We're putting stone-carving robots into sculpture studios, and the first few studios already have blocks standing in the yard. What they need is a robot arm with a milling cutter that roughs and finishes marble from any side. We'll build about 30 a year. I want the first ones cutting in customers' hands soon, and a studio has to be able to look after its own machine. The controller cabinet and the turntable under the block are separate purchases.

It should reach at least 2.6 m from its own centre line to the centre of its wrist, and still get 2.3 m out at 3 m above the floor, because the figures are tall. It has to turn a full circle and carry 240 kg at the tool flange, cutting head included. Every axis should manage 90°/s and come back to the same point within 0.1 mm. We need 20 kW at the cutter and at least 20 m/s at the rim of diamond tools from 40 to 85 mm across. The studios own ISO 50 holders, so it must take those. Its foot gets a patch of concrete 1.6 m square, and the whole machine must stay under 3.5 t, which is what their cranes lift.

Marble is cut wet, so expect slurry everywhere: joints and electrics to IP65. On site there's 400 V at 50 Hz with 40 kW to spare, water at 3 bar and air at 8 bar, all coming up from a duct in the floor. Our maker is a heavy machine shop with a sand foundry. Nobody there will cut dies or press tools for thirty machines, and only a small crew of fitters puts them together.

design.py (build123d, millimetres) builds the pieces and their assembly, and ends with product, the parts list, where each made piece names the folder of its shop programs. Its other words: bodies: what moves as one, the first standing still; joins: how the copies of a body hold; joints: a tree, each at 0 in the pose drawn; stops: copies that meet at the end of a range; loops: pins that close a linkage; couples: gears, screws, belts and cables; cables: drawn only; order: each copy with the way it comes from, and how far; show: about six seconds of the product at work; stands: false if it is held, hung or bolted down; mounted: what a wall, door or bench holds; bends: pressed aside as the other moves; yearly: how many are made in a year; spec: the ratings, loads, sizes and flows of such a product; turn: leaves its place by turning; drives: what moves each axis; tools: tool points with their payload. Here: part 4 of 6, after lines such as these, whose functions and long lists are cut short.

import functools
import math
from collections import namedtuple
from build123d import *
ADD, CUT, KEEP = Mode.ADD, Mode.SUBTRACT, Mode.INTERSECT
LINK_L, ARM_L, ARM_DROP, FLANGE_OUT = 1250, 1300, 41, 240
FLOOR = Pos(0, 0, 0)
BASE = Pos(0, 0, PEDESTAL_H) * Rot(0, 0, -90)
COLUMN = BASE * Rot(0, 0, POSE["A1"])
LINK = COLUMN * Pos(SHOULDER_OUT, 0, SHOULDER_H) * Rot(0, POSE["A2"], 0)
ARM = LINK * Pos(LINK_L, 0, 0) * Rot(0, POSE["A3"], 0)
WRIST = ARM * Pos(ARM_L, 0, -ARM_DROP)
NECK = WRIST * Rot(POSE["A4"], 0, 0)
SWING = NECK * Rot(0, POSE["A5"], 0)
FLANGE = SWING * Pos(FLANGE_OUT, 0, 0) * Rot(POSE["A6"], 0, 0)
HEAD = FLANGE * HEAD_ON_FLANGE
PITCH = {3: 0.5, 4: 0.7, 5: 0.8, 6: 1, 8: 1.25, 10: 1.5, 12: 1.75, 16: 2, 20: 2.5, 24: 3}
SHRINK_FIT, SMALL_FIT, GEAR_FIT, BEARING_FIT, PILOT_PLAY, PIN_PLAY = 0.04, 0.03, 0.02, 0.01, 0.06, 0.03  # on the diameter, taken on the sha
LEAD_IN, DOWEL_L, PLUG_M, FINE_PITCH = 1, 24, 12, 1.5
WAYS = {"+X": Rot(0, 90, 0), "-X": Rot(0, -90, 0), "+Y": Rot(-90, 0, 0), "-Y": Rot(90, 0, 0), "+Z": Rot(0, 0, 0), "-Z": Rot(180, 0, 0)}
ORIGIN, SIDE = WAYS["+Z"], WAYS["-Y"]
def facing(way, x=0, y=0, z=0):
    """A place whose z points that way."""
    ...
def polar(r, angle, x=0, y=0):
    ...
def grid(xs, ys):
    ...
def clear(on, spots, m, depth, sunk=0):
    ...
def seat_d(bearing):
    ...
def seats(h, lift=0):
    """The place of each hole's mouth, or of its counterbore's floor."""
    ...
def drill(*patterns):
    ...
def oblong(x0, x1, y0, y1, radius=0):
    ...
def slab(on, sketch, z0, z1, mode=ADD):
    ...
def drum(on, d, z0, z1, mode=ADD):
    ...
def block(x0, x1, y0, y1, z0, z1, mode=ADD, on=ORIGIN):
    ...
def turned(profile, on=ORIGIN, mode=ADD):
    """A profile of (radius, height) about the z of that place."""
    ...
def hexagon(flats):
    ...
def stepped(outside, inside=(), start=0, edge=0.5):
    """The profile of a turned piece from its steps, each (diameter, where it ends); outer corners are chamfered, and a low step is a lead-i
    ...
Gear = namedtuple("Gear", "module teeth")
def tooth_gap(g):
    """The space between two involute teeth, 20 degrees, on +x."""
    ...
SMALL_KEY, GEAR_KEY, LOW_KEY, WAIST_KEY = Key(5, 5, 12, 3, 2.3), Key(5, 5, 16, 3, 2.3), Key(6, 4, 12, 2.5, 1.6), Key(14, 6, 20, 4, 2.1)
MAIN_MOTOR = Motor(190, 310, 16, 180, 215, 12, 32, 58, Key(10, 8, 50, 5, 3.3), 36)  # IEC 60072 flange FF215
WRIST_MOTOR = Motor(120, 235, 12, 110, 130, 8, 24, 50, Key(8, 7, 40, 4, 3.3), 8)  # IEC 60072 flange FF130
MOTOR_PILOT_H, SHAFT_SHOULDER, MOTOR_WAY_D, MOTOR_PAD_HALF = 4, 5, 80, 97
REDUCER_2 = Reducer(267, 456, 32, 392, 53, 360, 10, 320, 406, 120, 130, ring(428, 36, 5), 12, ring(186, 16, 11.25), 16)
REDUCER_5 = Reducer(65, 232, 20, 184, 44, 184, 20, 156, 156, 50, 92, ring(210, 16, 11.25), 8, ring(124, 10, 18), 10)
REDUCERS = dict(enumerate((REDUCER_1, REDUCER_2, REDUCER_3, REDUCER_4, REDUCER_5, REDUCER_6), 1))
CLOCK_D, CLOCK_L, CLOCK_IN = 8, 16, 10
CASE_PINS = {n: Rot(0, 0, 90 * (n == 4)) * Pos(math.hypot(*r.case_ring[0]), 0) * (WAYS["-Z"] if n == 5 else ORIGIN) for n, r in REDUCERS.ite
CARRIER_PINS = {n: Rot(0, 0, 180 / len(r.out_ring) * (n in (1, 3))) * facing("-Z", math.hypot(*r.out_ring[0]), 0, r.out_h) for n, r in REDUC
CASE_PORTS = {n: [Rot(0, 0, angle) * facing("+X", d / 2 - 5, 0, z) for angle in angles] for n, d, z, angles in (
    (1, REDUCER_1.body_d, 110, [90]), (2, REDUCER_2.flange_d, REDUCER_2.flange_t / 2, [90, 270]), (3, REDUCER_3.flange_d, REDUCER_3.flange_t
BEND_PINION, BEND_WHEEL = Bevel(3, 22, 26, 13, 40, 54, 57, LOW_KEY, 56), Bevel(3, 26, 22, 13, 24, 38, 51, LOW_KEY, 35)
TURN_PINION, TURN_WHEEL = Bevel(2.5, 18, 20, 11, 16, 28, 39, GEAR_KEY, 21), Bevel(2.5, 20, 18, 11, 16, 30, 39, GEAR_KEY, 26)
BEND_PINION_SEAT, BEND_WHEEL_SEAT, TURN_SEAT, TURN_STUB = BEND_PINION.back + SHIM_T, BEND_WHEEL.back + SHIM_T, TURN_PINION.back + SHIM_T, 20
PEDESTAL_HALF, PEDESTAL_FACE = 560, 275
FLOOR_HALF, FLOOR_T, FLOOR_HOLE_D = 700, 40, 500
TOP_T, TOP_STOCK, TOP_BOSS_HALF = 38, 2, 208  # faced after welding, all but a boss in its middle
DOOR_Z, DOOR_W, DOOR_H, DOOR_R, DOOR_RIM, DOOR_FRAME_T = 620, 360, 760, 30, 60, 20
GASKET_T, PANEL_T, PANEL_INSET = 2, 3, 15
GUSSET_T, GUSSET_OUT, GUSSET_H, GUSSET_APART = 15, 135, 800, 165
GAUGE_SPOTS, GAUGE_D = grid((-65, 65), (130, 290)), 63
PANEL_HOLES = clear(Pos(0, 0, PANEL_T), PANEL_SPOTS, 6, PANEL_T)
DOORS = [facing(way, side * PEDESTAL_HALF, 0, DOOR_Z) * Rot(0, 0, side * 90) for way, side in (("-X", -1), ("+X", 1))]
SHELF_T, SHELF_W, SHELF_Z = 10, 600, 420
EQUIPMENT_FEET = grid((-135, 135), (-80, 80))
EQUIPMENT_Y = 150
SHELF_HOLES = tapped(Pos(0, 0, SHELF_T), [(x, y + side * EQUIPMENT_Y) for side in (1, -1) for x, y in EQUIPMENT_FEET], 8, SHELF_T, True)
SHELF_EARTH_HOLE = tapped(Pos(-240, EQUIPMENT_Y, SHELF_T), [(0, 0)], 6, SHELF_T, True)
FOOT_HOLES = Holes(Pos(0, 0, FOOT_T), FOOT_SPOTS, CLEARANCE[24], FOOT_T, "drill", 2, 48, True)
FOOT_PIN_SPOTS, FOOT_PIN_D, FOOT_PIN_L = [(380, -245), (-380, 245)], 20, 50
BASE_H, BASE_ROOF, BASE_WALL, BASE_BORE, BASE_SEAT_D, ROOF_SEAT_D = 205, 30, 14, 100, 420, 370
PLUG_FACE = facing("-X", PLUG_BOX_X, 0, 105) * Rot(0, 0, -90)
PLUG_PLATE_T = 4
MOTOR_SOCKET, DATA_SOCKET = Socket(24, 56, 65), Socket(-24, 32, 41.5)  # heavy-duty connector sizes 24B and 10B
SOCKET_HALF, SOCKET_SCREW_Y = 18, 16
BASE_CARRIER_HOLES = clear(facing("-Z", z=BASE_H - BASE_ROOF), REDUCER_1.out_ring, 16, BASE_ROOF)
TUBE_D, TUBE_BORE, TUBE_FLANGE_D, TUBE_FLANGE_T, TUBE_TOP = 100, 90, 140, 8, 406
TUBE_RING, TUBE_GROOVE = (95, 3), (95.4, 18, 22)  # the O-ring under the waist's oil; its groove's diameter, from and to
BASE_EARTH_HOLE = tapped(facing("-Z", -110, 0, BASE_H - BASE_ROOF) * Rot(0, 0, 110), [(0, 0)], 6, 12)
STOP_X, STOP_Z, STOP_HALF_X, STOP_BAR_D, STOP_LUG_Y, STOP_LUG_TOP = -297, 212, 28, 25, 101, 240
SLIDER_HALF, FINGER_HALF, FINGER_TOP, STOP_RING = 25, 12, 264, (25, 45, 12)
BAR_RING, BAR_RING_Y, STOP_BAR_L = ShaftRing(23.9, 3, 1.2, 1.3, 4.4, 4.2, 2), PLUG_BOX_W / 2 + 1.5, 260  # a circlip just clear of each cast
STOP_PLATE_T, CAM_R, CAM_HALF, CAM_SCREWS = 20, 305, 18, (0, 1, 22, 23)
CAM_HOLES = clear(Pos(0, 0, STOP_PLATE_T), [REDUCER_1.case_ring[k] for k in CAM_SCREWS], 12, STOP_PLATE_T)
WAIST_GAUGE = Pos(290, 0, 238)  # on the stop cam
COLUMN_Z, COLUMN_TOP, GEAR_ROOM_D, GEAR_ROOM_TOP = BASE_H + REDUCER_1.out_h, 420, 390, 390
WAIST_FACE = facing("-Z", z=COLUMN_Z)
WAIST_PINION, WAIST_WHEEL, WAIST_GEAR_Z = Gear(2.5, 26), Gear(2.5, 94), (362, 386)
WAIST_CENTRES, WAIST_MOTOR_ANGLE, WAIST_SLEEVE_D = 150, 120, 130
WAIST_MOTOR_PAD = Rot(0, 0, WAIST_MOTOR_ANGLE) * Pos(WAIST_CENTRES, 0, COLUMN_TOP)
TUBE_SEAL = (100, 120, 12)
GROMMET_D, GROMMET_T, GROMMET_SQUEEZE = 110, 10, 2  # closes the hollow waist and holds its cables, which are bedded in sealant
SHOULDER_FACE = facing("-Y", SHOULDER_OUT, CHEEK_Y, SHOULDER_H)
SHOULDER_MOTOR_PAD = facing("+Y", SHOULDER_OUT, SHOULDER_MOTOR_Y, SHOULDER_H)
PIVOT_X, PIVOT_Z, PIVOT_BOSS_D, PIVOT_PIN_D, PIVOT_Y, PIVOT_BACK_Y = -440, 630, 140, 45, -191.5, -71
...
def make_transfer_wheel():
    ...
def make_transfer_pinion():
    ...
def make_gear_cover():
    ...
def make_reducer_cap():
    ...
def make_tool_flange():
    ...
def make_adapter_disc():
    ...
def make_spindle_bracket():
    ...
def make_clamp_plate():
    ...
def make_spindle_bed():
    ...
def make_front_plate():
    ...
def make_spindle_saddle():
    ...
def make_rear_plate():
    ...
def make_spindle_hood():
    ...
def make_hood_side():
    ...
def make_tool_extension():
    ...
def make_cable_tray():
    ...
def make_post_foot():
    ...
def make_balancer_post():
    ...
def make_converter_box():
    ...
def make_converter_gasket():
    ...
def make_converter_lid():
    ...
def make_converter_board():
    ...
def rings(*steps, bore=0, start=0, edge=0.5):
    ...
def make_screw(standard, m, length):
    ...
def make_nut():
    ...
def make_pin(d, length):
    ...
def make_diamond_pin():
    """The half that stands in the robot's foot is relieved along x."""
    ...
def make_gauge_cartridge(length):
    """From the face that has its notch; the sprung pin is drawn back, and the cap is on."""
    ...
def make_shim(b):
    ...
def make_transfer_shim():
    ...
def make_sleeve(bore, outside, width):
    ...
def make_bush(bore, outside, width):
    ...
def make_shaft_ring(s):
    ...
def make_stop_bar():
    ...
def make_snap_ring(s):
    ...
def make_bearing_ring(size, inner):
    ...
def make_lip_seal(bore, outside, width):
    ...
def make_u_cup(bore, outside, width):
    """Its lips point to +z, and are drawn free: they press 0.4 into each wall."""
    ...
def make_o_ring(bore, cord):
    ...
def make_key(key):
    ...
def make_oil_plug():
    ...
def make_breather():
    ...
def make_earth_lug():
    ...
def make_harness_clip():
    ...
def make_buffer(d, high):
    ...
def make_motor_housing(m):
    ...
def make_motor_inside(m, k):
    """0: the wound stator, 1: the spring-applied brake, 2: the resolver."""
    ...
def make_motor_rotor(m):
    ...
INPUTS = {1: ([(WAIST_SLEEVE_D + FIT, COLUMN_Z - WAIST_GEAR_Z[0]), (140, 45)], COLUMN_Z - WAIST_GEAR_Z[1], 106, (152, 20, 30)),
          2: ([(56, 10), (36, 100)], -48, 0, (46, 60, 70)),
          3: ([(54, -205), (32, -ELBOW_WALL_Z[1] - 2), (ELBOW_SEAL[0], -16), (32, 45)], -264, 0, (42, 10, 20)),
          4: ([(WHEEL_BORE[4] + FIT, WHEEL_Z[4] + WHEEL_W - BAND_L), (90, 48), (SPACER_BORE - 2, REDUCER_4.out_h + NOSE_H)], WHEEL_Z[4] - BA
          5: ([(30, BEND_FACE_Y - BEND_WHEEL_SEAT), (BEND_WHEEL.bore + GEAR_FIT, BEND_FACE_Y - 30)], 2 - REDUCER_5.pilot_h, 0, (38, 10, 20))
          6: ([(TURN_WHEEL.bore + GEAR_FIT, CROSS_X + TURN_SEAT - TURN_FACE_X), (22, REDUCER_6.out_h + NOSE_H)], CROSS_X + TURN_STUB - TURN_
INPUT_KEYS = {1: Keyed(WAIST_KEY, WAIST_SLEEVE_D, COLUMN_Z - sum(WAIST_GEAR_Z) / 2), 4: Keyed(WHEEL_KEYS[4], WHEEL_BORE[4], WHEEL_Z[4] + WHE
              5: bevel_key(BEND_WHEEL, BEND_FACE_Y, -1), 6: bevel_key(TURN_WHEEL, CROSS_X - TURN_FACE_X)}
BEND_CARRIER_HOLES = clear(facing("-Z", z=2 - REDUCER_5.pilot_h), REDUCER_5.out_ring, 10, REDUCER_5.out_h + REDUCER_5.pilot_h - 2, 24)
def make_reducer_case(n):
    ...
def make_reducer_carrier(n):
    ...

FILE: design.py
def make_reducer_input(n):
    (steps, start, bore, collar), m = INPUTS[n], MAIN_MOTOR
    with BuildPart() as p:
        turned(stepped(steps, [(bore, steps[-1][1])] if bore else (), start))
        turned(stepped([(collar[0], collar[2])], [(bore + 2, collar[2])] if bore else (), collar[1]))
        if k := INPUT_KEYS.get(n):
            slab(facing("+X"), key_outline(k.key._replace(w=k.key.w - GEAR_FIT), k.z), key_floor(k), k.d, CUT)  # P9
        else:
            drum(ORIGIN, m.shaft_d, start, start + m.shaft_l - SHAFT_SHOULDER + 1, CUT)
            keyway(m.key, m.shaft_d, start, start + m.shaft_l - SHAFT_SHOULDER + 1)
        if n == 4:
            seat = TUBE_BEARING_X - ROLL_FACE.position.X
            drum(ORIGIN, TUBE_BEARING[1] + 1, start, seat - 1, CUT)
            drum(ORIGIN, seat_d(TUBE_BEARING), start, seat + TUBE_BEARING[2], CUT)
    return p.part


@functools.cache
def make_bevel(b):
    """About its apex; a tooth stands on +x."""
    heel_r, heel_z = b.module * b.teeth / 2, b.module * b.mate / 2
    cone, toe = math.atan2(heel_r, heel_z), 1 - b.face / math.hypot(heel_r, heel_z)
    tip, rim = [(heel_r + k * b.module * math.cos(cone), heel_z - k * b.module * math.sin(cone)) for k in (1, -2.2)]
    back_cone = Plane((0, 0, heel_z + heel_r * math.tan(cone)), (math.cos(cone), 0, -math.sin(cone)), (math.sin(cone), 0, math.cos(cone)))
    gap = back_cone * tooth_gap(Gear(b.module, b.teeth / math.cos(cone))).outer_wire()
    space = Solid.make_loft([gap.transform_geometry(Matrix([[k, 0, 0, 0], [0, k, 0, 0], [0, 0, k, 0]])) for k in (toe - 0.03, 1.03)], ruled=True)
    with BuildPart() as p:
        turned([(b.bore / 2, toe * rim[1]), (toe * rim[0], toe * rim[1]), (toe * tip[0], toe * tip[1]), tip, rim, (b.hub / 2, rim[1]), (b.hub / 2, b.back - 0.5), (b.hub / 2 - 0.5, b.back),
                (b.bore / 2 + 0.5, b.back), (b.bore / 2, b.back - 0.5)])
        keyway(b.key, b.bore, b.back - b.key.length - 2, b.back)
        add([Rot(0, 0, 360 * (k + 0.5) / b.teeth) * space for k in range(b.teeth)], mode=CUT)
    return p.part


def make_accumulator():
    with BuildPart() as p:
        turned([(0, -PORT_STUD), (PORT_M / 2, -PORT_STUD), (PORT_M / 2, 0), (15, 0), (15, 20), (58, 42, 45), (58, 148, 48), (14, 158), (14, 172), (0, 172)])
        slab(ORIGIN, hexagon(36), 0, 16)
    return p.part


def make_oil_gauge():
    with BuildPart() as p:
        drum(ORIGIN, PLUG_M, -12, 0)
        slab(ORIGIN, hexagon(17), 0, 9)
        turned(stepped([(44, 30)], start=9, edge=2))
    return p.part


def make_panel_gauge():
    return rings((14, -30), (GAUGE_D, 0), (GAUGE_D + 10, 6), start=-48, edge=1)


def make_equipment(high):
    with BuildPart() as p:
        slab(ORIGIN, oblong(-150, 150, -95, 95, 8), 0, 6)
        slab(ORIGIN, oblong(-118, 118, -95, 95, 8), 6, high)
        drill(clear(Pos(0, 0, 6), EQUIPMENT_FEET, 8, 6))
    return p.part


def make_base_socket(s):
    with BuildPart() as p:
        slab(ORIGIN, oblong(-s.screw_x - 5, s.screw_x + 5, -22, 22, 4), 0, 4)
        slab(ORIGIN, oblong(-s.half, s.half, -SOCKET_HALF, SOCKET_HALF, 5), -22, 28)
        slab(ORIGIN, oblong(3 - s.half, s.half - 3, 3 - SOCKET_HALF, SOCKET_HALF - 3, 3), 12, 28, CUT)
        drill(clear(Pos(0, 0, 4), grid((-s.screw_x, s.screw_x), (-SOCKET_SCREW_Y, SOCKET_SCREW_Y)), 4, 4))
    return p.part

def make_gland():
    with BuildPart() as p:
        turned([(3.6, -8), (6, -8), (6, 5.5), (8.4, 5.5), (8.4, 22, 3), (3.6, 22)])
        slab(ORIGIN, hexagon(15), 0, 3.5)
        drum(ORIGIN, 7.2, 0, 3.5, CUT)
    return p.part


def make_conduit_holder(d):
    ring_at = facing("+X", 0, 0, HOLDER_H)
    with BuildPart() as p:
        slab(ORIGIN, oblong(-18, 18, -68, 68, 8), 0, HOLDER_FOOT)
        block(-14, 14, -0.38 * d, 0.38 * d, 0, HOLDER_H)
        turned(stepped([(d + 20, 18)], start=-18, edge=3), ring_at)
        block(-12, 12, -11, 11, HOLDER_H, HOLDER_H + d / 2 + 18)
        drum(ring_at, d + 1, -20, 20, CUT)
        drill(clear(Pos(0, 0, HOLDER_FOOT), HOLDER_SPOTS, 8, HOLDER_FOOT))
    return p.part


def make_conduit_socket():
    with BuildPart() as p:
        slab(ORIGIN, oblong(-52, 52, -52, 52, 8), 0, 6)
        turned(stepped([(CONDUIT_D + 16, 45)], edge=3))
        drum(ORIGIN, CONDUIT_D + 1, 0, 45, CUT)
        drill(clear(Pos(0, 0, 6), REAR_SOCKET_HOLES.spots, 6, 6))
    return p.part


def make_spring_balancer():
    """Hangs by a clamp on the post."""
    with BuildPart() as p:
        turned([(0, -27), (34, -27), (38, -22), (68, -20, 12), (68, 20, 12), (38, 22), (34, 27), (0, 27)], facing("+Y", 0, 0, -BALANCER_DROP))
        block(-12, 12, -12, 12, -30, 0)
        drum(facing("+X"), POST_D + 14, -14, 14)
        drum(facing("+X"), POST_D - 0.06, -20, 20, CUT)
    return p.part


def make_nozzle():
    with BuildPart() as p:
        drum(ORIGIN, NOZZLE_M, -10, 0)
        slab(ORIGIN, hexagon(16), 0, 6)
        with Locations((0, 0, 13)):
            Sphere(9.5)
        turned([(0, 0), (8, 0), (3.5, 24), (0, 24)], Pos(0, 0, 13) * Rot(0, -18, 0))
        drum(ORIGIN, 4, -10, 13, CUT)
        drum(Pos(0, 0, 13) * Rot(0, -18, 0), 3.5, -1, 25, CUT)
    return p.part


def make_hose_fitting():
    return rings((NOZZLE_M, 0), (17, 18), (13, 22), bore=6, start=-9)


def make_cutter():
    return revolved(CUTTER)


def make_spindle_housing():
    with BuildPart() as p:
        turned(stepped([(60, -SPINDLE_L), (SPINDLE_D + SLIP, 0), (SPINDLE_FLANGE_D, SPINDLE_FLANGE_T), (172, 58), (140, GAUGE_LINE - 8)], start=-SPINDLE_L - SPINDLE_SOCKET_L, edge=2))
        for spot, d, length in (((0, 0), 34, SPINDLE_SOCKET_L), *[(spot, 10, SPINDLE_PORT_L) for spot in SPINDLE_PORTS.values()]):
            drum(Pos(*spot, -SPINDLE_L), d + 8, -length, 1)
            drum(Pos(*spot, -SPINDLE_L), d, -length, -2, CUT)
        block(-2, 2, 14, 18, -SPINDLE_L - SPINDLE_SOCKET_L, -SPINDLE_L)  # keys the power plug
        for d, z0, z1 in ((80.1, 40 - SPINDLE_L, 0), (160, *SPINDLE_STATOR), (128.1, -60.1, 40.1), (112.6, 40, GAUGE_LINE)):
            drum(ORIGIN, d, z0, z1, CUT)
        drill(clear(Pos(0, 0, SPINDLE_FLANGE_T), SPINDLE_RING, 8, SPINDLE_FLANGE_T, 6))
    return p.part


def make_spindle_stator():
    return rings((160, SPINDLE_STATOR[1]), bore=105, start=SPINDLE_STATOR[0])


def taper():
    """The ISO 50 cone with its pull stud."""
    small, end = TAPER_D - TAPER_L * 7 / 24, GAUGE_LINE - TAPER_L
    return [(0, end - 34), (14, end - 34), (14, end - 24), (10.5, end - 24), (10.5, end), (small / 2, end), (TAPER_D / 2, GAUGE_LINE)]


def make_spindle_shaft():
    with BuildPart() as p:
        turned(stepped([(80, SPINDLE_STATOR[0] + 10), (104, SPINDLE_STATOR[1] - 10), (80, -60), (128, 40), (112, GAUGE_LINE)], start=42 - SPINDLE_L))
        for side in (1, -1):
            block(side * 37.5, side * 53, -12.7, 12.7, GAUGE_LINE, GAUGE_LINE + 12)  # drive keys
        cone = taper()
        turned([cone[0], (14.5, cone[0][1]), (14.5, cone[4][1]), *[(r - 0.02, z) for r, z in cone[5:]], (0, GAUGE_LINE)], mode=CUT)  # the drawbar pulls the cone tight
    return p.part


def make_tool_holder():
    g, pilot, end = GAUGE_LINE, (TOOL_PILOT_D + PILOT_FIT) / 2, HOLDER_END + HOLDER_STUD
    with BuildPart() as p:
        turned([*taper(), (TAPER_D / 2, g + 3.2), (48.75, g + 3.2), (48.75, g + 7.4), (45.5, g + 9.3), (45.5, g + 13), (48.75, g + 14.9), (48.75, g + 19.1), (36, g + 19.1),
                (36, g + 38), (33, g + 41), (33, g + 54), (30, g + 57), (30, HOLDER_END), (pilot, HOLDER_END), (pilot, HOLDER_END + TOOL_PILOT_L),
                (ROD_M / 2, HOLDER_END + TOOL_PILOT_L), (ROD_M / 2, end), (0, end)])
        for side in (1, -1):
            block(side * 37, side * 50, -12.85, 12.85, g, g + 19.1, CUT)
        drum(ORIGIN, WATER_D, g - TAPER_L - 34, end, CUT)
    return p.part


# ================================================================ where the pieces stand
FLIP = WAYS["-Z"]


def in_mesh(pinion, wheel, angle):
    """The turn of a pinion that stands at that angle beside an unturned wheel."""
    return Rot(0, 0, 180 + 180 / pinion.teeth + angle * (1 + wheel.teeth / pinion.teeth))


def bevel_mesh(pinion_at, pinion, wheel_at):
    """The turn of a bevel wheel that sets its teeth in the pinion's gaps."""
    a, b = [Plane(own).to_local_coords((other * Pos(0, 0, 1)).position) for own, other in ((pinion_at, wheel_at), (wheel_at, pinion_at))]
    return (math.degrees(math.atan2(b.Y, b.X)) + (math.degrees(math.atan2(a.Y, a.X)) * pinion.teeth - 180) / pinion.mate) % (360 / pinion.mate)


def all_seats(frame, *patterns, lift=0):
    return [frame * at for h in patterns for at in seats(h, lift)]


GUSSET_FACE = (PEDESTAL_HALF + PEDESTAL_FACE) / math.sqrt(2)
GUSSETS = [Rot(0, 0, 45 + 90 * k) * Pos(GUSSET_FACE, y + GUSSET_T / 2, FLOOR_T) * SIDE for k in range(4) for y in (-GUSSET_APART, GUSSET_APART)]
PANELS = [door * Pos(0, 0, DOOR_FRAME_T + GASKET_T) for door in DOORS]
PANEL_GAUGES = [PANELS[0] * Pos(x, y, PANEL_T) for x, y in GAUGE_SPOTS]
SHELF = Pos(0, 0, SHELF_Z)
TERMINAL_BOX_H, VALVE_BLOCK_H = 260, 150
PLUG_PLATE = BASE * PLUG_FACE * Pos(0, 0, GASKET_T)
SOCKETS = [PLUG_PLATE * Pos(0, s.y, PLUG_PLATE_T) for s in (MOTOR_SOCKET, DATA_SOCKET)]
FOOT_PINS = [BASE * Pos(x, y, -FOOT_PIN_L / 2) * Rot(0, 0, math.degrees(math.atan2(y, x))) for x, y in FOOT_PIN_SPOTS]
SLIDER = BASE * Pos(STOP_X, 0, STOP_Z)
TUBE = BASE * Pos(0, 0, BASE_H - BASE_ROOF - TUBE_FLANGE_T)
CASKET = COLUMN * BOX_PAD
GEARING = ARM * ARM_FRONT_FACE
ALONG_WRIST, ACROSS_NECK, ACROSS_SWING, CROSS = WRIST * facing("+X"), NECK * SIDE, SWING * SIDE, SWING * facing("-Y", CROSS_X)
CAP, COVER = SWING * facing("+Y", 0, BEND_FACE_Y + REDUCER_5.flange_t), SWING * facing("-Y", 0, CASE_Y[1])
TOOL_FACE, NOSE = FLANGE * facing("+X"), HEAD * SPINDLE_AXIS
CYLINDER_HEAD, ROD = CYLINDER * facing("+X", CYLINDER_HEAD_X), CYLINDER * facing("+X", EYE_X - EYE_SHANK - ROD_L)
TIE_ROD_L, TIE_ROD_OUT = 430, 12

CASES = {1: COLUMN * WAIST_FACE, 2: COLUMN * SHOULDER_FACE, 3: ARM * ELBOW_FACE, 4: WRIST * ROLL_FACE, 5: SWING * BEND_FACE, 6: SWING * TURN_FACE}
CARRIERS = {1: BASE * WAIST_FACE, 2: LINK * CARRIER_ON_HUB, 3: LINK * CARRIER_ON_HEAD, 4: NECK * ROLL_FACE, 5: NECK * BEND_FACE,
            6: FLANGE * facing("+X", TURN_FACE_X - FLANGE_OUT)}
WAIST_PINION_AT = COLUMN * Pos(*polar(WAIST_CENTRES, WAIST_MOTOR_ANGLE)) * in_mesh(WAIST_PINION, WAIST_WHEEL, WAIST_MOTOR_ANGLE)
PINIONS = [GEARING * Pos(*SHAFT_SPOTS[axis]) * in_mesh(WRIST_PINIONS[axis], WRIST_WHEELS[axis], angle) for axis, angle in SHAFT_ANGLES.items()]
PINION_END = WAIST_PINION_AT * facing("-Z", z=WAIST_PINION_Z[0])
TO_MOTORS = Pos(0, 0, ARM_BACK - ARM_FRONT)
MAIN_MOTORS = [COLUMN * WAIST_MOTOR_PAD * FLIP, COLUMN * SHOULDER_MOTOR_PAD * FLIP * Rot(0, 0, 180), ARM * ELBOW_MOTOR_PAD * FLIP * Rot(0, 0, -90)]
MAIN_ROTORS = [WAIST_PINION_AT * Pos(0, 0, COLUMN_TOP) * FLIP, COLUMN * SHOULDER_MOTOR_PAD * FLIP, ARM * ELBOW_MOTOR_PAD * FLIP]
WRIST_MOTORS = [GEARING * TO_MOTORS * Pos(*SHAFT_SPOTS[axis]) * Rot(0, 0, plugs) for axis, plugs in ((4, 90), (5, 0), (6, 0))]  # no plug faces the link arm
PINION_FLOORS = [at * Pos(0, 0, -seat) for at, seat in zip(PINIONS, PINION_SEAT.values())]
PINION_BEARINGS = [at * Pos(0, 0, z) for at in PINION_FLOORS for z in (PINION_BEARING[2], 0)]
TUBE_BEARING_AT, NECK_BEARING_AT, INNER_BEARING_AT, NEEDLE_AT = [ALONG_WRIST * Pos(0, 0, x) for x in (TUBE_BEARING_X, NECK_BEARING_X, INNER_BEARING_X, NEEDLE_X)]
TRANSFER_BEARINGS = [ACROSS_NECK * Pos(0, 0, z) for z in (TURN_SEAT, CASE_DEPTH - TRANSFER_BEARING[2])]
CROSS_BEARINGS = [CROSS * Pos(0, 0, z) for z in (TURN_SEAT, CROSS_RING_Z - CROSS_BEARING[2])]
BEVEL_LINE = ALONG_WRIST * FLIP
BEND_TURN, TRANSFER_TURN = bevel_mesh(BEVEL_LINE, BEND_PINION, NECK * facing("+Y")), bevel_mesh(BEVEL_LINE, TURN_PINION, ACROSS_SWING)
BEND_LINE, TRANSFER_LINE = NECK * facing("+Y") * Rot(0, 0, BEND_TURN), ACROSS_SWING * Rot(0, 0, TRANSFER_TURN)
CROSS_LINE = CROSS * in_mesh(TRANSFER_PINION, TRANSFER_WHEEL, 0) * Rot(0, 0, -TRANSFER_TURN * TRANSFER_WHEEL.teeth / TRANSFER_PINION.teeth)
INPUT_TURN = Rot(0, 0, bevel_mesh(CROSS_LINE, TURN_PINION, SWING * facing("+X", CROSS_X)))
TURN_LINE = SWING * facing("+X", CROSS_X) * INPUT_TURN
SHAFT_HUBS = [hub for at in PINIONS for hub in (at * Pos(0, 0, DRIVE_HUB_Z[0]), at * facing("-Z", z=DRIVE_HUB_Z[1]))]
INPUT_LINES = {**CASES, 5: CARRIERS[5] * Rot(0, 0, -BEND_TURN), 6: CASES[6] * INPUT_TURN}
SWING_BEARING_AT = ACROSS_NECK * Pos(0, 0, CASE_DEPTH - TRUNNION_COLLAR - SWING_BEARING[2])
ELBOW_BUFFERS = [LINK * ELBOW_BUFFER_HOLE.on, LINK * ELBOW_BUFFER_HOLE.on * Pos(0, 0, -2 * ELBOW_STOP_HALF) * FLIP]
THICK_HOLDERS = [COLUMN * TRAY_HOLDER_PADS[0], *[LINK * pad for pad in LINK_HOLDER_PADS], ARM * ARM_HOLDER_PAD]
NOZZLES = [NOSE * Pos(x, y) * Rot(0, 0, math.degrees(math.atan2(y, x))) for x, y in NOZZLE_SPOTS]
HOSE_FITTINGS = [at * Pos(0, 0, -FRONT_T) * FLIP for at in NOZZLES]
GLANDS = all_seats(CASKET, *GLAND_HOLES)
PLUGGED = [("column", all_seats(COLUMN, COLUMN_OIL_HOLE)), ("cylinder", [CYLINDER_HEAD * GALLERY_MOUTHS[0]]), ("forearm", [GEARING * on for on in BAND_OIL_FACES]),
           *[(body, [CASES[n] * on for on in CASE_PORTS[n]]) for n, body in ((1, "column"), (2, "column"), (3, "forearm"))], ("swing frame", [SWING * on for on in SWING_OIL_FACES])]
OIL_PORTS, ACCUMULATOR_PORTS = [*[at for _, places in PLUGGED for at in places], CYLINDER_HEAD * GALLERY_MOUTHS[1]], all_seats(CYLINDER_HEAD, HEAD_PORTS[0])
CLOCK_PINS = [frames[n] * pins[n] for frames, pins in ((CASES, CASE_PINS), (CARRIERS, CARRIER_PINS)) for n in REDUCERS]
SHORT_GAUGE_L, SHORT_GAUGES = 28, [COLUMN * WAIST_GAUGE, NECK * ROLL_GAUGE, TOOL_FACE * TURN_GAUGE]
LONG_GAUGE_L, LONG_GAUGES = 53, [LINK * SHOULDER_GAUGE, LINK * ELBOW_GAUGE, SWING * BEND_GAUGE]
CAM, REAR_STOP = COLUMN * CAM_AT, CASES[2] * Pos(0, 0, REDUCER_2.flange_t)
BAR_RINGS = [SLIDER * facing(way, 0, side * BAR_RING_Y) for way, side in (("+Y", 1), ("-Y", -1))]
STOP_RINGS = [SLIDER * facing(way, 0, -side * STOP_LUG_Y) for way, side in (("+Y", 1), ("-Y", -1))]
BEND_BUFFERS, KEEPER_AT = all_seats(SWING, *BEND_BUFFER_HOLES), COLUMN * facing("+Y", PIVOT_X, PIVOT_BACK_Y, PIVOT_Z)
FORK_PIN_AT, CLAMP_PLATE = LINK * facing("-Y", FORK_AT[0], FORK_CHEEKS[1][0] + FORK_PIN_SEAT, FORK_AT[1]), FLANGE * BRACKET_FOOT_HOLES.on
ON_WASHER = Pos(0, 0, PLUG_WASHER[2])
EARTH_LUGS = [SHELF * SHELF_EARTH_HOLE.on, BASE * BASE_EARTH_HOLE.on, LINK * LINK_EARTH_HOLE.on]


def key_place(frame, k):
    return frame * Pos(key_floor(k), 0, k.z)


def input_key(n):
    return key_place(INPUT_LINES[n], INPUT_KEYS[n])


def case_seats(n, but=()):
    return [CASES[n] * Pos(x, y, REDUCERS[n].flange_t) for k, (x, y) in enumerate(REDUCERS[n].case_ring) if k not in but]


Screws = namedtuple("Screws", "standard m length body places")
CAP_SCREW, BUTTON_SCREW, SUNK_SCREW, BOLT = "ISO4762", "ISO7380", "ISO10642", "ISO4017"
WASHER = (25, 44, 4)  # ISO 7089 for M24
# Cap screws are of class 12.9, bolts 8.8, tie rods 10.9 with nuts of class 10; all threads but the earth screws' and the tool's are set with thread lock.
# The flanges of reducers and motors, the seal plate, the wrist housing and the gear cover are closed with flange sealant.
SCREWS = {
    "Equipment screw": Screws(CAP_SCREW, 8, 16, "base", all_seats(SHELF, SHELF_HOLES, lift=6)),
    "Panel screw": Screws(BUTTON_SCREW, 6, 20, "base", [at for panel in PANELS for at in all_seats(panel, PANEL_HOLES)]),
    "Foot bolt": Screws(BOLT, 24, 70, "base", all_seats(BASE, FOOT_HOLES, lift=WASHER[2])),
    "Connector plate screw": Screws(CAP_SCREW, 6, 16, "base", all_seats(PLUG_PLATE, PLUG_PLATE_CLEAR)),
    "Socket screw": Screws(CAP_SCREW, 4, 8, "base", all_seats(PLUG_PLATE, SOCKET_HOLES, lift=4)),
    "Waist carrier screw": Screws(CAP_SCREW, 16, 55, "base", all_seats(BASE, BASE_CARRIER_HOLES)),
    "Tube screw": Screws(CAP_SCREW, 6, 20, "base", all_seats(TUBE, TUBE_FLANGE_HOLES)),
    "Earth screw": Screws(CAP_SCREW, 6, 10, "base", [at * Pos(0, 0, LUG_T) for at in EARTH_LUGS[:2]]),
    "Waist case screw": Screws(CAP_SCREW, 12, 90, "column", case_seats(1, CAM_SCREWS)),
    "Cam screw": Screws(CAP_SCREW, 12, 110, "column", all_seats(CAM, CAM_HOLES)),
    "Pinion screw": Screws(SUNK_SCREW, 12, 35, "waist rotor", [PINION_END * Pos(0, 0, END_PLATE_T)]),
    "Waist motor screw": Screws(CAP_SCREW, 12, 30, "column", all_seats(COLUMN, COLUMN_MOTOR_HOLES[0], lift=MAIN_MOTOR.flange)),
    "Shoulder motor screw": Screws(CAP_SCREW, 12, 45, "column", all_seats(COLUMN, COLUMN_MOTOR_HOLES[1], lift=MAIN_MOTOR.flange)),
    "Shoulder case screw": Screws(CAP_SCREW, 12, 50, "column", case_seats(2, REAR_STOP_SCREWS)),
    "Rear stop screw": Screws(CAP_SCREW, 12, 70, "column", all_seats(REAR_STOP, REAR_STOP_HOLES)),
    "Pivot screw": Screws(CAP_SCREW, 16, 30, "column", [KEEPER_AT * Pos(0, 0, KEEPER[2])]),
    "Box screw": Screws(CAP_SCREW, 6, 20, "column", all_seats(CASKET, CASKET_EAR_HOLES)),
    "Board screw": Screws(CAP_SCREW, 3, 8, "column", all_seats(CASKET, CASKET_TOP_HOLES[1], lift=BOARD_T)),
    "Box lid screw": Screws(CAP_SCREW, 4, 12, "column", all_seats(CASKET, CASKET_TOP_HOLES[0], lift=GASKET_T + LID_T)),
    "Tray screw": Screws(CAP_SCREW, 10, 25, "column", all_seats(COLUMN, TRAY_HOLES)),
    "Tray holder screw": Screws(CAP_SCREW, 8, 20, "column", all_seats(COLUMN, *TRAY_HOLDER_HOLES, lift=HOLDER_FOOT)),
    "Shoulder carrier screw": Screws(CAP_SCREW, 16, 60, "link arm", all_seats(LINK, LINK_HUB_HOLES)),
    "Elbow carrier screw": Screws(CAP_SCREW, 16, 60, "link arm", all_seats(LINK, LINK_HEAD_HOLES)),
    "Lid screw": Screws(BUTTON_SCREW, 5, 10, "link arm", all_seats(LINK, HUB_LID_HOLES, HEAD_LID_HOLES, lift=LID_T)),
    "Fork screw": Screws(CAP_SCREW, 12, 100, "link arm", all_seats(FORK_PIN_AT, FORK_PIN_HOLE)),
    "Link holder screw": Screws(CAP_SCREW, 8, 25, "link arm", all_seats(LINK, *LINK_HOLDER_HOLES, lift=HOLDER_FOOT)),
    "Link earth screw": Screws(CAP_SCREW, 6, 10, "link arm", [EARTH_LUGS[2] * Pos(0, 0, LUG_T)]),
    "Elbow case screw": Screws(CAP_SCREW, 10, 50, "forearm", case_seats(3)),
    "Elbow motor screw": Screws(CAP_SCREW, 12, 45, "forearm", all_seats(ARM, ELBOW_MOTOR_HOLES, lift=MAIN_MOTOR.flange)),
    "Wrist motor screw": Screws(CAP_SCREW, 8, 25, "forearm", all_seats(ARM, *WRIST_MOTOR_HOLES, lift=WRIST_MOTOR.flange)),
    "Forearm pad screw": Screws(CAP_SCREW, 8, 25, "forearm", all_seats(ARM, *ARM_TOP_HOLES, lift=HOLDER_FOOT)),
    "Clip screw": Screws(CAP_SCREW, 8, 16, "forearm", all_seats(ARM, ARM_CLIP_HOLE, lift=CLIP_T)),
    "Roll case screw": Screws(CAP_SCREW, 10, 120, "forearm", case_seats(4)),
    "Neck screw": Screws(CAP_SCREW, 10, 35, "wrist neck", all_seats(NECK, NECK_FLANGE_HOLES)),
    "Bend carrier screw": Screws(CAP_SCREW, 10, 60, "wrist neck", all_seats(CARRIERS[5], BEND_CARRIER_HOLES)),
    "Bend case screw": Screws(CAP_SCREW, 8, 40, "swing frame", all_seats(CAP, CAP_HOLES)),
    "Turn case screw": Screws(CAP_SCREW, 8, 30, "swing frame", case_seats(6)),
    "Gear cover screw": Screws(CAP_SCREW, 5, 16, "swing frame", all_seats(COVER, COVER_HOLES)),
    "Flange screw": Screws(CAP_SCREW, 10, 25, "head", all_seats(TOOL_FACE, FLANGE_CARRIER_HOLES)),
    "Adapter screw": Screws(CAP_SCREW, 10, 35, "head", all_seats(TOOL_FACE, ADAPTER_ISO_HOLES)),
    "Bracket screw": Screws(CAP_SCREW, 12, 45, "head", all_seats(CLAMP_PLATE, CLAMP_PLATE_HOLES)),
    "Bed screw": Screws(CAP_SCREW, 10, 40, "head", all_seats(HEAD, BED_HOLES)),
    "Saddle screw": Screws(CAP_SCREW, 10, 40, "head", all_seats(HEAD, BED_SADDLE_HOLES)),
    "Saddle bolt": Screws(CAP_SCREW, 10, 140, "head", all_seats(HEAD, SADDLE_BOLT_HOLES[0])),
    "Front plate screw": Screws(CAP_SCREW, 8, 40, "head", all_seats(HEAD, FRONT_BED_HOLES)),
    "Rear plate screw": Screws(CAP_SCREW, 8, 30, "head", all_seats(HEAD, REAR_BED_HOLES)),

    "Spindle screw": Screws(CAP_SCREW, 8, 30, "head", all_seats(HEAD, FRONT_SPINDLE_HOLES, lift=SPINDLE_FLANGE_T - 6)),
    "Hood screw": Screws(BUTTON_SCREW, 5, 10, "head", all_seats(HEAD, *HOOD_HOLES)),
    "Conduit socket screw": Screws(CAP_SCREW, 6, 16, "head", all_seats(HEAD, REAR_SOCKET_HOLES, lift=6)),
}


def copies(piece, places):
    return [at * piece for at in places]


def screws(name):
    return copies(make_screw(*SCREWS[name][:3]), SCREWS[name].places)


if __name__ == "__main__":
    assembly = Compound(children=[
        FLOOR * make_floor_plate(),  # Floor plate-1
        *copies(make_pedestal_shell(), [FLOOR, Rot(0, 0, 180)]),  # Pedestal shell
        BASE * Pos(0, 0, -TOP_T) * make_top_plate(),  # Top plate-1
        BASE * Pos(0, 0, -TOP_T) * make_drip_collar(),  # Drip collar-1
        *copies(make_gusset(), GUSSETS),  # Gusset
        *copies(make_door_frame(), DOORS),  # Door frame
        *copies(make_panel_gasket(), [door * Pos(0, 0, DOOR_FRAME_T) for door in DOORS]),  # Panel gasket
        PANELS[1] * make_service_panel(),  # Service panel-1
        PANELS[0] * make_gauge_panel(),  # Gauge panel-1
        *copies(make_panel_gauge(), PANEL_GAUGES),  # Panel gauge
        SHELF * make_equipment_shelf(),  # Equipment shelf-1
        SHELF * Pos(0, EQUIPMENT_Y, SHELF_T) * make_equipment(TERMINAL_BOX_H),  # Terminal box-1
        SHELF * Pos(0, -EQUIPMENT_Y, SHELF_T) * make_equipment(VALVE_BLOCK_H),  # Valve block-1
        *copies(make_earth_lug(), EARTH_LUGS),  # Earth lug

        BASE * make_base(),  # Base-1
        FOOT_PINS[0] * make_pin(FOOT_PIN_D, FOOT_PIN_L),  # Foot dowel-1
        FOOT_PINS[1] * make_diamond_pin(),  # Diamond pin-1
        *copies(make_sleeve(*WASHER), all_seats(BASE, FOOT_HOLES)),  # Foot washer
        BASE * PLUG_FACE * make_connector_gasket(),  # Connector gasket-1
        PLUG_PLATE * make_connector_plate(),  # Connector plate-1
        SOCKETS[0] * make_base_socket(MOTOR_SOCKET),  # Motor socket-1
        SOCKETS[1] * make_base_socket(DATA_SOCKET),  # Data socket-1
        TUBE * make_cable_tube(),  # Cable tube-1
        TUBE * Pos(0, 0, sum(TUBE_GROOVE[1:]) / 2) * make_o_ring(*TUBE_RING),  # Tube foot seal-1
        SLIDER * facing("+Y") * make_stop_bar(),  # Stop bar-1
        *copies(make_shaft_ring(BAR_RING), BAR_RINGS),  # Bar circlip
        SLIDER * make_stop_slider(),  # Stop slider-1
        *copies(make_sleeve(STOP_RING[0] - 0.3, *STOP_RING[1:]), STOP_RINGS),  # Waist buffer
        CAM * make_stop_cam(),  # Stop cam-1
        *copies(make_pin(CLOCK_D, CLOCK_L), [at * Pos(0, 0, -CLOCK_IN) for at in CLOCK_PINS]),  # Reducer dowel
        *copies(make_gauge_cartridge(SHORT_GAUGE_L), SHORT_GAUGES),  # Short gauge cartridge
        *copies(make_gauge_cartridge(LONG_GAUGE_L), LONG_GAUGES),  # Long gauge cartridge
        CASES[1] * make_reducer_case(1),  # Waist reducer case-1
        CARRIERS[1] * make_reducer_carrier(1),  # Waist reducer carrier-1
        CASES[1] * make_reducer_input(1),  # Waist reducer input-1
        input_key(1) * make_key(WAIST_KEY),  # Waist key-1
        COLUMN * make_centre_gear(),  # Centre gear-1
        WAIST_PINION_AT * make_waist_pinion(),  # Waist pinion-1
        PINION_END * make_pinion_end_plate(),  # Pinion end plate-1
        COLUMN * make_column(),  # Column-1
        COLUMN * facing("-Z", z=GEAR_ROOM_TOP + TUBE_SEAL[2] + 1) * make_lip_seal(*TUBE_SEAL),  # Tube seal-1
        COLUMN * Pos(0, 0, COLUMN_TOP - GROMMET_T) * make_waist_grommet(),  # Waist grommet-1
        *copies(make_motor_housing(MAIN_MOTOR), MAIN_MOTORS),  # Main motor housing
        *copies(make_motor_inside(MAIN_MOTOR, 0), MAIN_MOTORS),  # Main motor stator
        *copies(make_motor_inside(MAIN_MOTOR, 1), MAIN_MOTORS),  # Main motor brake
        *copies(make_motor_inside(MAIN_MOTOR, 2), MAIN_MOTORS),  # Main motor resolver
        *copies(make_motor_rotor(MAIN_MOTOR), MAIN_ROTORS),  # Main motor rotor
        CASKET * make_converter_box(),  # Converter box-1
        CASKET * Pos(0, 0, BOARD_Z) * make_converter_board(),  # Converter board-1
        CASKET * Pos(0, 0, CASKET_H) * make_converter_gasket(),  # Converter gasket-1
        CASKET * Pos(0, 0, CASKET_H + GASKET_T) * make_converter_lid(),  # Converter lid-1
        *copies(make_gland(), GLANDS),  # Gland
        COLUMN * make_cable_tray(),  # Cable tray-1
        COLUMN * TRAY_HOLDER_PADS[1] * make_conduit_holder(THIN_CONDUIT_D),  # Thin conduit holder-1
        *copies(make_conduit_holder(CONDUIT_D), THICK_HOLDERS),  # Conduit holder

        CASES[2] * make_reducer_case(2),  # Shoulder reducer case-1
        CARRIERS[2] * make_reducer_carrier(2),  # Shoulder reducer carrier-1
        CASES[2] * make_reducer_input(2),  # Shoulder reducer input-1
        LINK * make_link_arm(),  # Link arm-1
        LINK * HUB_LID_HOLES.on * make_shoulder_lid(),  # Shoulder lid-1
        LINK * HEAD_LID_HOLES.on * make_elbow_lid(),  # Elbow lid-1
        LINK * SHOULDER_BUFFER_HOLE.on * make_buffer(40, 25),  # Shoulder buffer-1
        *copies(make_buffer(30, 20), ELBOW_BUFFERS),  # Elbow buffer
        REAR_STOP * make_rear_stop(),  # Rear stop-1
        REAR_STOP * REAR_BUFFER_HOLE.on * make_buffer(30, REAR_STOP_EDGE - REAR_STOP_BOSS_X),  # Rear buffer-1

        COLUMN * facing("-Y", PIVOT_X, PIVOT_Y + PIVOT_PIN_SEAT, PIVOT_Z) * make_pivot_pin(),  # Pivot pin-1
        CYLINDER * make_cylinder_foot(),  # Cylinder foot-1
        KEEPER_AT * make_sleeve(*KEEPER),  # Pivot washer-1
        CYLINDER * VENT_MOUTH * make_breather(),  # Breather-1
        *copies(make_bush(*PIVOT_BUSH), [CYLINDER * SIDE * Pos(0, 0, z) for z in (-CYLINDER_HALF, CYLINDER_HALF - PIVOT_BUSH[2])]),  # Pivot bush
        CYLINDER * facing("+X", CYLINDER_FOOT_X - BARREL_SEAT) * make_cylinder_barrel(),  # Cylinder barrel-1
        CYLINDER_HEAD * make_cylinder_head(),  # Cylinder head-1
        CYLINDER_HEAD * Pos(0, 0, BARREL_SEAT + BARREL_GROOVE[2] - BARREL_SEAL[1] / 2) * make_o_ring(*BARREL_SEAL),  # Barrel seal-1
        CYLINDER_HEAD * facing("-Z", z=ROD_BUSH_Z) * make_u_cup(*ROD_SEAL),  # Rod seal-1
        CYLINDER_HEAD * Pos(0, 0, ROD_BUSH_Z) * make_bush(*ROD_BUSH),  # Rod bush-1
        CYLINDER_HEAD * Pos(0, 0, CYLINDER_HEAD_T - ROD_WIPER[2]) * make_lip_seal(*ROD_WIPER),  # Rod wiper-1
        *copies(rings((10, 0), start=-TIE_ROD_L), all_seats(CYLINDER_HEAD, HEAD_TIE_HOLES, lift=TIE_ROD_OUT)),  # Tie rod
        *copies(make_nut(), all_seats(CYLINDER_HEAD, HEAD_TIE_HOLES)),  # Tie rod nut
        *copies(make_sleeve(*PORT_WASHER), ACCUMULATOR_PORTS),  # Accumulator seal
        *copies(make_accumulator(), [at * ON_WASHER for at in ACCUMULATOR_PORTS]),  # Accumulator
        *copies(make_sleeve(*PLUG_WASHER), OIL_PORTS),  # Plug seal
        *copies(make_oil_plug(), [at * ON_WASHER for at in OIL_PORTS[:-1]]),  # Oil plug
        OIL_PORTS[-1] * ON_WASHER * make_oil_gauge(),  # Oil gauge-1
        ROD * make_piston_rod(),  # Piston rod-1
        ROD * Pos(0, 0, -PISTON_L) * make_piston(),  # Piston-1
        ROD * Pos(0, 0, PISTON_RING[1] / 2 - PISTON_GROOVE[2]) * make_o_ring(*PISTON_RING),  # Piston face seal-1
        ROD * Pos(0, 0, -(PISTON_L + PISTON_SEAL[2]) / 2) * make_u_cup(*PISTON_SEAL),  # Piston seal-1
        CYLINDER * Pos(EYE_X) * make_rod_eye(),  # Rod eye-1
        CYLINDER * facing("-Y", EYE_X, EYE_BUSH[2] / 2) * make_bush(*EYE_BUSH),  # Eye bush-1
        FORK_PIN_AT * make_fork_pin(),  # Fork pin-1

        CASES[3] * make_reducer_case(3),  # Elbow reducer case-1
        CARRIERS[3] * make_reducer_carrier(3),  # Elbow reducer carrier-1
        CASES[3] * make_reducer_input(3),  # Elbow reducer input-1
        ARM * make_forearm(),  # Forearm-1
        CASES[3] * Pos(0, 0, -ELBOW_SEAT_Z) * make_seal_plate(),  # Seal plate-1
        CASES[3] * Pos(0, 0, -ELBOW_SEAT_Z) * make_lip_seal(*ELBOW_SEAL),  # Elbow seal-1
        ARM * POST_PAD * make_post_foot(),  # Post foot-1
        ARM * POST_PAD * Pos(0, 0, POST_FOOT_T) * make_balancer_post(),  # Balancer post-1
        ARM * BALANCER_AT * make_spring_balancer(),  # Hose balancer-1
        ARM * ARM_CLIP_HOLE.on * make_harness_clip(),  # Harness clip-1
        *copies(make_motor_housing(WRIST_MOTOR), WRIST_MOTORS),  # Wrist motor housing
        *copies(make_motor_inside(WRIST_MOTOR, 0), WRIST_MOTORS),  # Wrist motor stator
        *copies(make_motor_inside(WRIST_MOTOR, 1), WRIST_MOTORS),  # Wrist motor brake
        *copies(make_motor_inside(WRIST_MOTOR, 2), WRIST_MOTORS),  # Wrist motor resolver
        *copies(make_motor_rotor(WRIST_MOTOR), [at * TO_MOTORS for at in PINIONS]),  # Wrist motor rotor
        *copies(make_drive_shaft(), [at * Pos(0, 0, DRIVE_HUB_Z[0] + DRIVE_HUB_SEAT) for at in PINIONS]),  # Drive shaft
        *copies(make_shaft_hub(), SHAFT_HUBS),  # Shaft hub
        PINIONS[0] * make_roll_pinion(),  # Roll pinion-1
        PINIONS[1] * make_bend_pinion(),  # Bend pinion-1
        PINIONS[2] * make_turn_pinion(),  # Turn pinion-1
        *copies(make_key(PINION_KEY.key), [key_place(at, PINION_KEY) for at in PINIONS]),  # Pinion key
        *copies(make_bearing_ring(PINION_BEARING, True), PINION_BEARINGS),  # Pinion bearing inner
        *copies(make_bearing_ring(PINION_BEARING, False), PINION_BEARINGS),  # Pinion bearing outer
        *copies(make_lip_seal(*PINION_SEAL), [at * Pos(0, 0, -PINION_SEAL[2] - 1) for at in PINION_FLOORS]),  # Pinion seal
        ARM * PINION_GROOVE * make_snap_ring(PINION_RING),  # Pinion circlip-1

        GEARING * make_wrist_housing(),  # Wrist housing-1
        *copies(make_pin(BAND_PIN_D, DOWEL_L), all_seats(ARM, ARM_PIN_HOLES, lift=-DOWEL_L / 2)),  # Wrist dowel
        GEARING * Pos(0, 0, WHEEL_Z[4]) * make_roll_wheel(),  # Roll wheel-1
        GEARING * Pos(0, 0, WHEEL_Z[5]) * make_bend_wheel(),  # Bend wheel-1
        GEARING * Pos(0, 0, WHEEL_Z[6]) * make_turn_wheel(),  # Turn wheel-1
        CASES[4] * make_reducer_case(4),  # Roll reducer case-1
        CARRIERS[4] * make_reducer_carrier(4),  # Roll reducer carrier-1
        CASES[4] * make_reducer_input(4),  # Roll reducer input-1
        ALONG_WRIST * make_bend_tube(),  # Bend tube-1
        ALONG_WRIST * make_turn_shaft(),  # Turn shaft-1
        *copies(make_key(LOW_KEY), [*[key_place(ALONG_WRIST, k) for k in BEND_TUBE_KEYS], input_key(4), input_key(5)]),  # Low key
        *copies(make_key(GEAR_KEY), [*[key_place(ALONG_WRIST, k) for k in TURN_SHAFT_KEYS], key_place(TRANSFER_LINE, TRANSFER_SHAFT_KEYS[0]), key_place(CROSS_LINE, CROSS_SHAFT_KEYS[0]), input_key(6)]),  # Gear key
        *copies(make_key(SMALL_KEY), [key_place(at, TRANSFER_KEY) for at in (TRANSFER_LINE, CROSS_LINE)]),  # Small key
        INNER_BEARING_AT * Pos(0, 0, -INNER_RING.thick) * make_snap_ring(INNER_RING),  # Tube circlip-1
        CROSS * Pos(0, 0, CROSS_RING_Z) * make_snap_ring(CROSS_RING),  # Cross circlip-1
        TUBE_BEARING_AT * make_bearing_ring(TUBE_BEARING, True),  # Tube bearing inner-1
        TUBE_BEARING_AT * make_bearing_ring(TUBE_BEARING, False),  # Tube bearing outer-1
        NECK_BEARING_AT * make_bearing_ring(NECK_BEARING, True),  # Neck bearing inner-1
        NECK_BEARING_AT * make_bearing_ring(NECK_BEARING, False),  # Neck bearing outer-1
        INNER_BEARING_AT * make_bearing_ring(INNER_BEARING, True),  # Shaft bearing inner-1
        INNER_BEARING_AT * make_bearing_ring(INNER_BEARING, False),  # Shaft bearing outer-1
        NEEDLE_AT * make_bearing_ring(NEEDLE_BEARING, True),  # Needle bearing inner-1
        NEEDLE_AT * make_bearing_ring(NEEDLE_BEARING, False),  # Needle bearing outer-1
        NECK * make_wrist_neck(),  # Wrist neck-1
        NECK * facing("+X") * make_bearing_spacer(),  # Bearing spacer-1
        BEVEL_LINE * make_bevel(BEND_PINION),  # Bend bevel pinion-1
        BEVEL_LINE * make_shim(BEND_PINION),  # Bend pinion shim-1
        BEND_LINE * make_bevel(BEND_WHEEL),  # Bend bevel wheel-1
        BEND_LINE * make_shim(BEND_WHEEL),  # Bend wheel shim-1
        *copies(make_bevel(TURN_PINION), [BEVEL_LINE, CROSS_LINE]),  # Turn bevel pinion
        *copies(make_shim(TURN_PINION), [BEVEL_LINE, CROSS_LINE]),  # Turn pinion shim
        *copies(make_bevel(TURN_WHEEL), [TRANSFER_LINE, TURN_LINE]),  # Turn bevel wheel
        *copies(make_shim(TURN_WHEEL), [TRANSFER_LINE, TURN_LINE]),  # Turn wheel shim
        ACROSS_NECK * make_trunnion(),  # Trunnion-1
        SWING_BEARING_AT * make_bearing_ring(SWING_BEARING, True),  # Swing bearing inner-1
        SWING_BEARING_AT * make_bearing_ring(SWING_BEARING, False),  # Swing bearing outer-1
        SWING_BEARING_AT * Pos(0, 0, -SWING_SEAL[2] - 0.5) * make_lip_seal(*SWING_SEAL),  # Swing seal-1
        *copies(make_bearing_ring(CROSS_BEARING, True), CROSS_BEARINGS),  # Cross bearing inner
        *copies(make_bearing_ring(CROSS_BEARING, False), CROSS_BEARINGS),  # Cross bearing outer
        *copies(make_bearing_ring(TRANSFER_BEARING, True), TRANSFER_BEARINGS),  # Transfer bearing inner
        *copies(make_bearing_ring(TRANSFER_BEARING, False), TRANSFER_BEARINGS),  # Transfer bearing outer
        TRANSFER_LINE * make_transfer_shaft(),  # Transfer shaft-1
        TRANSFER_LINE * make_transfer_shim(),  # Transfer shim-1
        TRANSFER_LINE * make_transfer_wheel(),  # Transfer wheel-1
        CROSS_LINE * make_cross_shaft(),  # Cross shaft-1
        CROSS_LINE * make_transfer_pinion(),  # Transfer pinion-1
        SWING * make_swing_frame(),  # Swing frame-1
        *copies(make_buffer(25, 5), BEND_BUFFERS),  # Bend buffer
        COVER * make_gear_cover(),  # Gear cover-1
        CASES[5] * make_reducer_case(5),  # Bend reducer case-1
        CARRIERS[5] * make_reducer_carrier(5),  # Bend reducer carrier-1
        INPUT_LINES[5] * make_reducer_input(5),  # Bend reducer input-1
        CAP * make_reducer_cap(),  # Reducer cap-1
        CAP * Pos(0, 0, CAP_GROOVE[2] - CAP_SEAL[1] / 2) * make_o_ring(*CAP_SEAL),  # Cap seal-1
        CASES[6] * make_reducer_case(6),  # Turn reducer case-1
        CARRIERS[6] * make_reducer_carrier(6),  # Turn reducer carrier-1
        INPUT_LINES[6] * make_reducer_input(6),  # Turn reducer input-1
        TOOL_FACE * make_tool_flange(),  # Tool flange-1
        TOOL_FACE * Pos(*ISO_PIN_SPOT, 1 - DOWEL_L / 2) * make_pin(ISO_PIN_D, DOWEL_L),  # Flange dowel-1

        TOOL_FACE * make_adapter_disc(),  # Adapter disc-1
        *copies(make_pin(BRACKET_PIN_D, BRACKET_PIN_L), all_seats(TOOL_FACE, ADAPTER_HOLES[1], lift=1 - BRACKET_PIN_L / 2)),  # Bracket dowel
        FLANGE * make_spindle_bracket(),  # Spindle bracket-1
        CLAMP_PLATE * make_clamp_plate(),  # Clamp plate-1
        *copies(make_pin(BED_PIN_D, DOWEL_L), all_seats(FLANGE, BRACKET_TOP_PINS, lift=-DOWEL_L / 2) + all_seats(HEAD, BED_FRONT_PINS, lift=-DOWEL_L / 2)),  # Bed dowel
        HEAD * make_spindle_bed(),  # Spindle bed-1
        HEAD * make_front_plate(),  # Front plate-1
        HEAD * make_spindle_saddle(),  # Spindle saddle-1
        HEAD * SADDLE_BOLT_HOLES[1].on * Rot(0, 0, 30) * make_nut(),  # Saddle nut-1
        HEAD * make_rear_plate(),  # Rear plate-1
        HEAD * make_spindle_hood(),  # Spindle hood-1
        HEAD * HOOD_SIDE * make_hood_side(),  # Hood side-1
        HEAD * REAR_FACE * make_conduit_socket(),  # Conduit socket-1
        *copies(make_nozzle(), NOZZLES),  # Water nozzle
        *copies(make_hose_fitting(), HOSE_FITTINGS),  # Hose fitting
        NOSE * make_spindle_housing(),  # Spindle housing-1
        NOSE * make_spindle_stator(),  # Spindle stator-1
        NOSE * make_spindle_shaft(),  # Spindle rotor-1
        NOSE * make_tool_holder(),  # Tool holder-1
        NOSE * Pos(0, 0, HOLDER_END) * make_tool_extension(),  # Tool extension-1
        NOSE * Pos(0, 0, HOLDER_END + EXTENSION_L) * make_cutter(),  # Cup wheel-1

        *screws("Equipment screw"),  # Equipment screw
        *screws("Panel screw"),  # Panel screw
        *screws("Foot bolt"),  # Foot bolt
        *screws("Connector plate screw"),  # Connector plate screw
        *screws("Socket screw"),  # Socket screw
        *screws("Waist carrier screw"),  # Waist carrier screw
        *screws("Tube screw"),  # Tube screw
        *screws("Earth screw"),  # Earth screw
        *screws("Waist case screw"),  # Waist case screw
        *screws("Cam screw"),  # Cam screw
        *screws("Pinion screw"),  # Pinion screw
        *screws("Waist motor screw"),  # Waist motor screw
        *screws("Shoulder motor screw"),  # Shoulder motor screw
        *screws("Shoulder case screw"),  # Shoulder case screw
        *screws("Rear stop screw"),  # Rear stop screw
        *screws("Pivot screw"),  # Pivot screw
        *screws("Box screw"),  # Box screw
        *screws("Board screw"),  # Board screw
        *screws("Box lid screw"),  # Box lid screw
        *screws("Tray screw"),  # Tray screw
        *screws("Tray holder screw"),  # Tray holder screw
        *screws("Shoulder carrier screw"),  # Shoulder carrier screw
        *screws("Elbow carrier screw"),  # Elbow carrier screw
        *screws("Lid screw"),  # Lid screw
        *screws("Fork screw"),  # Fork screw
        *screws("Link holder screw"),  # Link holder screw
        *screws("Link earth screw"),  # Link earth screw
        *screws("Elbow case screw"),  # Elbow case screw
        *screws("Elbow motor screw"),  # Elbow motor screw
        *screws("Wrist motor screw"),  # Wrist motor screw
        *screws("Forearm pad screw"),  # Forearm pad screw
        *screws("Clip screw"),  # Clip screw
        *screws("Roll case screw"),  # Roll case screw

        *screws("Neck screw"),  # Neck screw
        *screws("Bend carrier screw"),  # Bend carrier screw
        *screws("Bend case screw"),  # Bend case screw
        *screws("Turn case screw"),  # Turn case screw
        *screws("Gear cover screw"),  # Gear cover screw
        *screws("Flange screw"),  # Flange screw
        *screws("Adapter screw"),  # Adapter screw
        *screws("Bracket screw"),  # Bracket screw
        *screws("Bed screw"),  # Bed screw
        *screws("Saddle screw"),  # Saddle screw
        *screws("Saddle bolt"),  # Saddle bolt
        *screws("Front plate screw"),  # Front plate screw
        *screws("Rear plate screw"),  # Rear plate screw
        *screws("Spindle screw"),  # Spindle screw
        *screws("Hood screw"),  # Hood screw
        *screws("Conduit socket screw"),  # Conduit socket screw
    ])


# ================================================================ the product
def many(name, *numbers):
    """The copies of a piece: all of a set of screws, or those numbered."""
    return [f"{name}-{k}" for k in numbers or range(1, len(SCREWS[name].places) + 1)]


def one(*names):
    return [f"{name}-1" for name in names]


def point(frame, *xyz):
    return [round(v, 3) for v in (frame * Pos(*xyz)).position]


def heading(frame, *xyz):
    return [round(v, 6) for v in ((frame * Pos(*xyz)).position - frame.position).normalized()]


def made(material, finish, **more):
    return {"material": material, "finish": finish, **more}


def bought(name, finish=None, grams=None, **more):
    return {"bought": name, **({"finish": finish} if finish else {}), **({"grams": grams} if grams else {}), **more}


def thread(male, d, z0, z1, pitch=None):
    return {"male": male, "d": d, "pitch": pitch or PITCH[d], "from": [0, 0, z0], "to": [0, 0, z1]}


def threads_of(h):
    return [{"male": False, "d": h.d, "pitch": h.pitch, "from": point(at, 0, 0, 0), "to": point(at, 0, 0, -h.depth)} for at in seats(h)]


WHITE, BLACK, GREY, SLATE, DARK = "#ecebee paint", "#141416 paint", "#b9b8c6 paint", "#7c7c82 paint", "#55555b paint"
S235, C45, ALLOY, IRON, CAST_AL, AL, SHEET_AL = "mild steel S235", "steel C45", "alloy steel 42CrMo4", "ductile iron", "aluminium A356", "aluminium 6061-T6", "aluminium 5052-H32"
S355 = "structural steel S355"
MADE = {
    **{name: made(S235, GREY) for name in ("Floor plate", "Pedestal shell", "Top plate", "Gusset", "Door frame", "Equipment shelf")},
    **{name: made("rubber EPDM", "black rubber") for name in ("Panel gasket", "Connector gasket")},
    **{name: made(S235, DARK) for name in ("Service panel", "Gauge panel")},
    "Base": made(IRON, BLACK),
    **{name: made(S235, BLACK) for name in ("Connector plate", "Cable tray", "Post foot", "Balancer post", "Spindle hood", "Hood side")},
    "Cable tube": made(C45, "blackened steel"),
    **{name: made(IRON, WHITE) for name in ("Column", "Link arm", "Wrist neck", "Swing frame")},
    **{name: made(CAST_AL, WHITE) for name in ("Forearm", "Spindle bracket")},
    **{name: made(SHEET_AL, WHITE) for name in ("Shoulder lid", "Elbow lid")},
    **{name: made(AL, WHITE) for name in ("Gear cover", "Reducer cap")},
    "Wrist housing": made(AL, SLATE),
    **{name: made(AL, BLACK) for name in ("Spindle bed", "Front plate", "Spindle saddle", "Rear plate", "Converter box")},
    "Converter lid": made(SHEET_AL, BLACK),
    "Converter board": made("FR4", "green plastic"),
    **{name: made(C45, BLACK) for name in ("Cylinder head", "Cylinder barrel")},
    "Cylinder foot": made(C45, BLACK, threads=threads_of(FOOT_TIE_HOLES) + threads_of(BREATHER_HOLES[1])),
    "Rod eye": made(C45, BLACK, threads=threads_of(EYE_ROD_HOLE)),
    "Piston rod": made(ALLOY, "chrome", threads=[thread(True, ROD_M, -THREAD_RELIEF[1], -ROD_THREAD_L), thread(True, ROD_M, ROD_L + THREAD_RELIEF[1], ROD_L + ROD_THREAD_L)]),
    "Piston": made("cast iron", "steel", threads=[thread(False, ROD_M, 0, PISTON_L)]),
    **{name: made(ALLOY, "steel") for name in ("Pivot pin", "Fork pin", "Bend tube", "Turn shaft", "Trunnion", "Transfer shaft", "Cross shaft", "Tool flange")},
    **{name: made("case-hardening steel 16MnCr5", "steel") for name in ("Waist pinion", "Centre gear", "Roll pinion", "Bend pinion", "Turn pinion", "Roll wheel", "Bend wheel", "Turn wheel",
                                                                        "Transfer wheel", "Transfer pinion")},
    "Drive shaft": made(S235, "steel"),
    "Adapter disc": made(C45, "blackened steel"),
    "Tool extension": made("stainless steel 420", "stainless steel", threads=[*threads_of(EXTENSION_HOLE), thread(True, ROD_M, EXTENSION_NOSE + THREAD_RELIEF[1], EXTENSION_END)]),
    "Pinion end plate": made(C45, "steel"),
    "Shaft hub": made(S355, "steel"),
    **{name: made("rubber EPDM", "black rubber") for name in ("Converter gasket", "Waist grommet")},
    "Drip collar": made(S235, GREY),
    "Stop slider": made(C45, "blackened steel"),
    "Stop cam": made(S355, BLACK),
    "Rear stop": made(ALLOY, WHITE),
    "Clamp plate": made(S355, "zinc steel"),
    "Bearing spacer": made(S355, "steel"),
    "Seal plate": made(AL, "aluminium"),
}
JOINTS = dict(enumerate(("waist", "shoulder", "elbow", "roll", "bend", "turn"), 1))
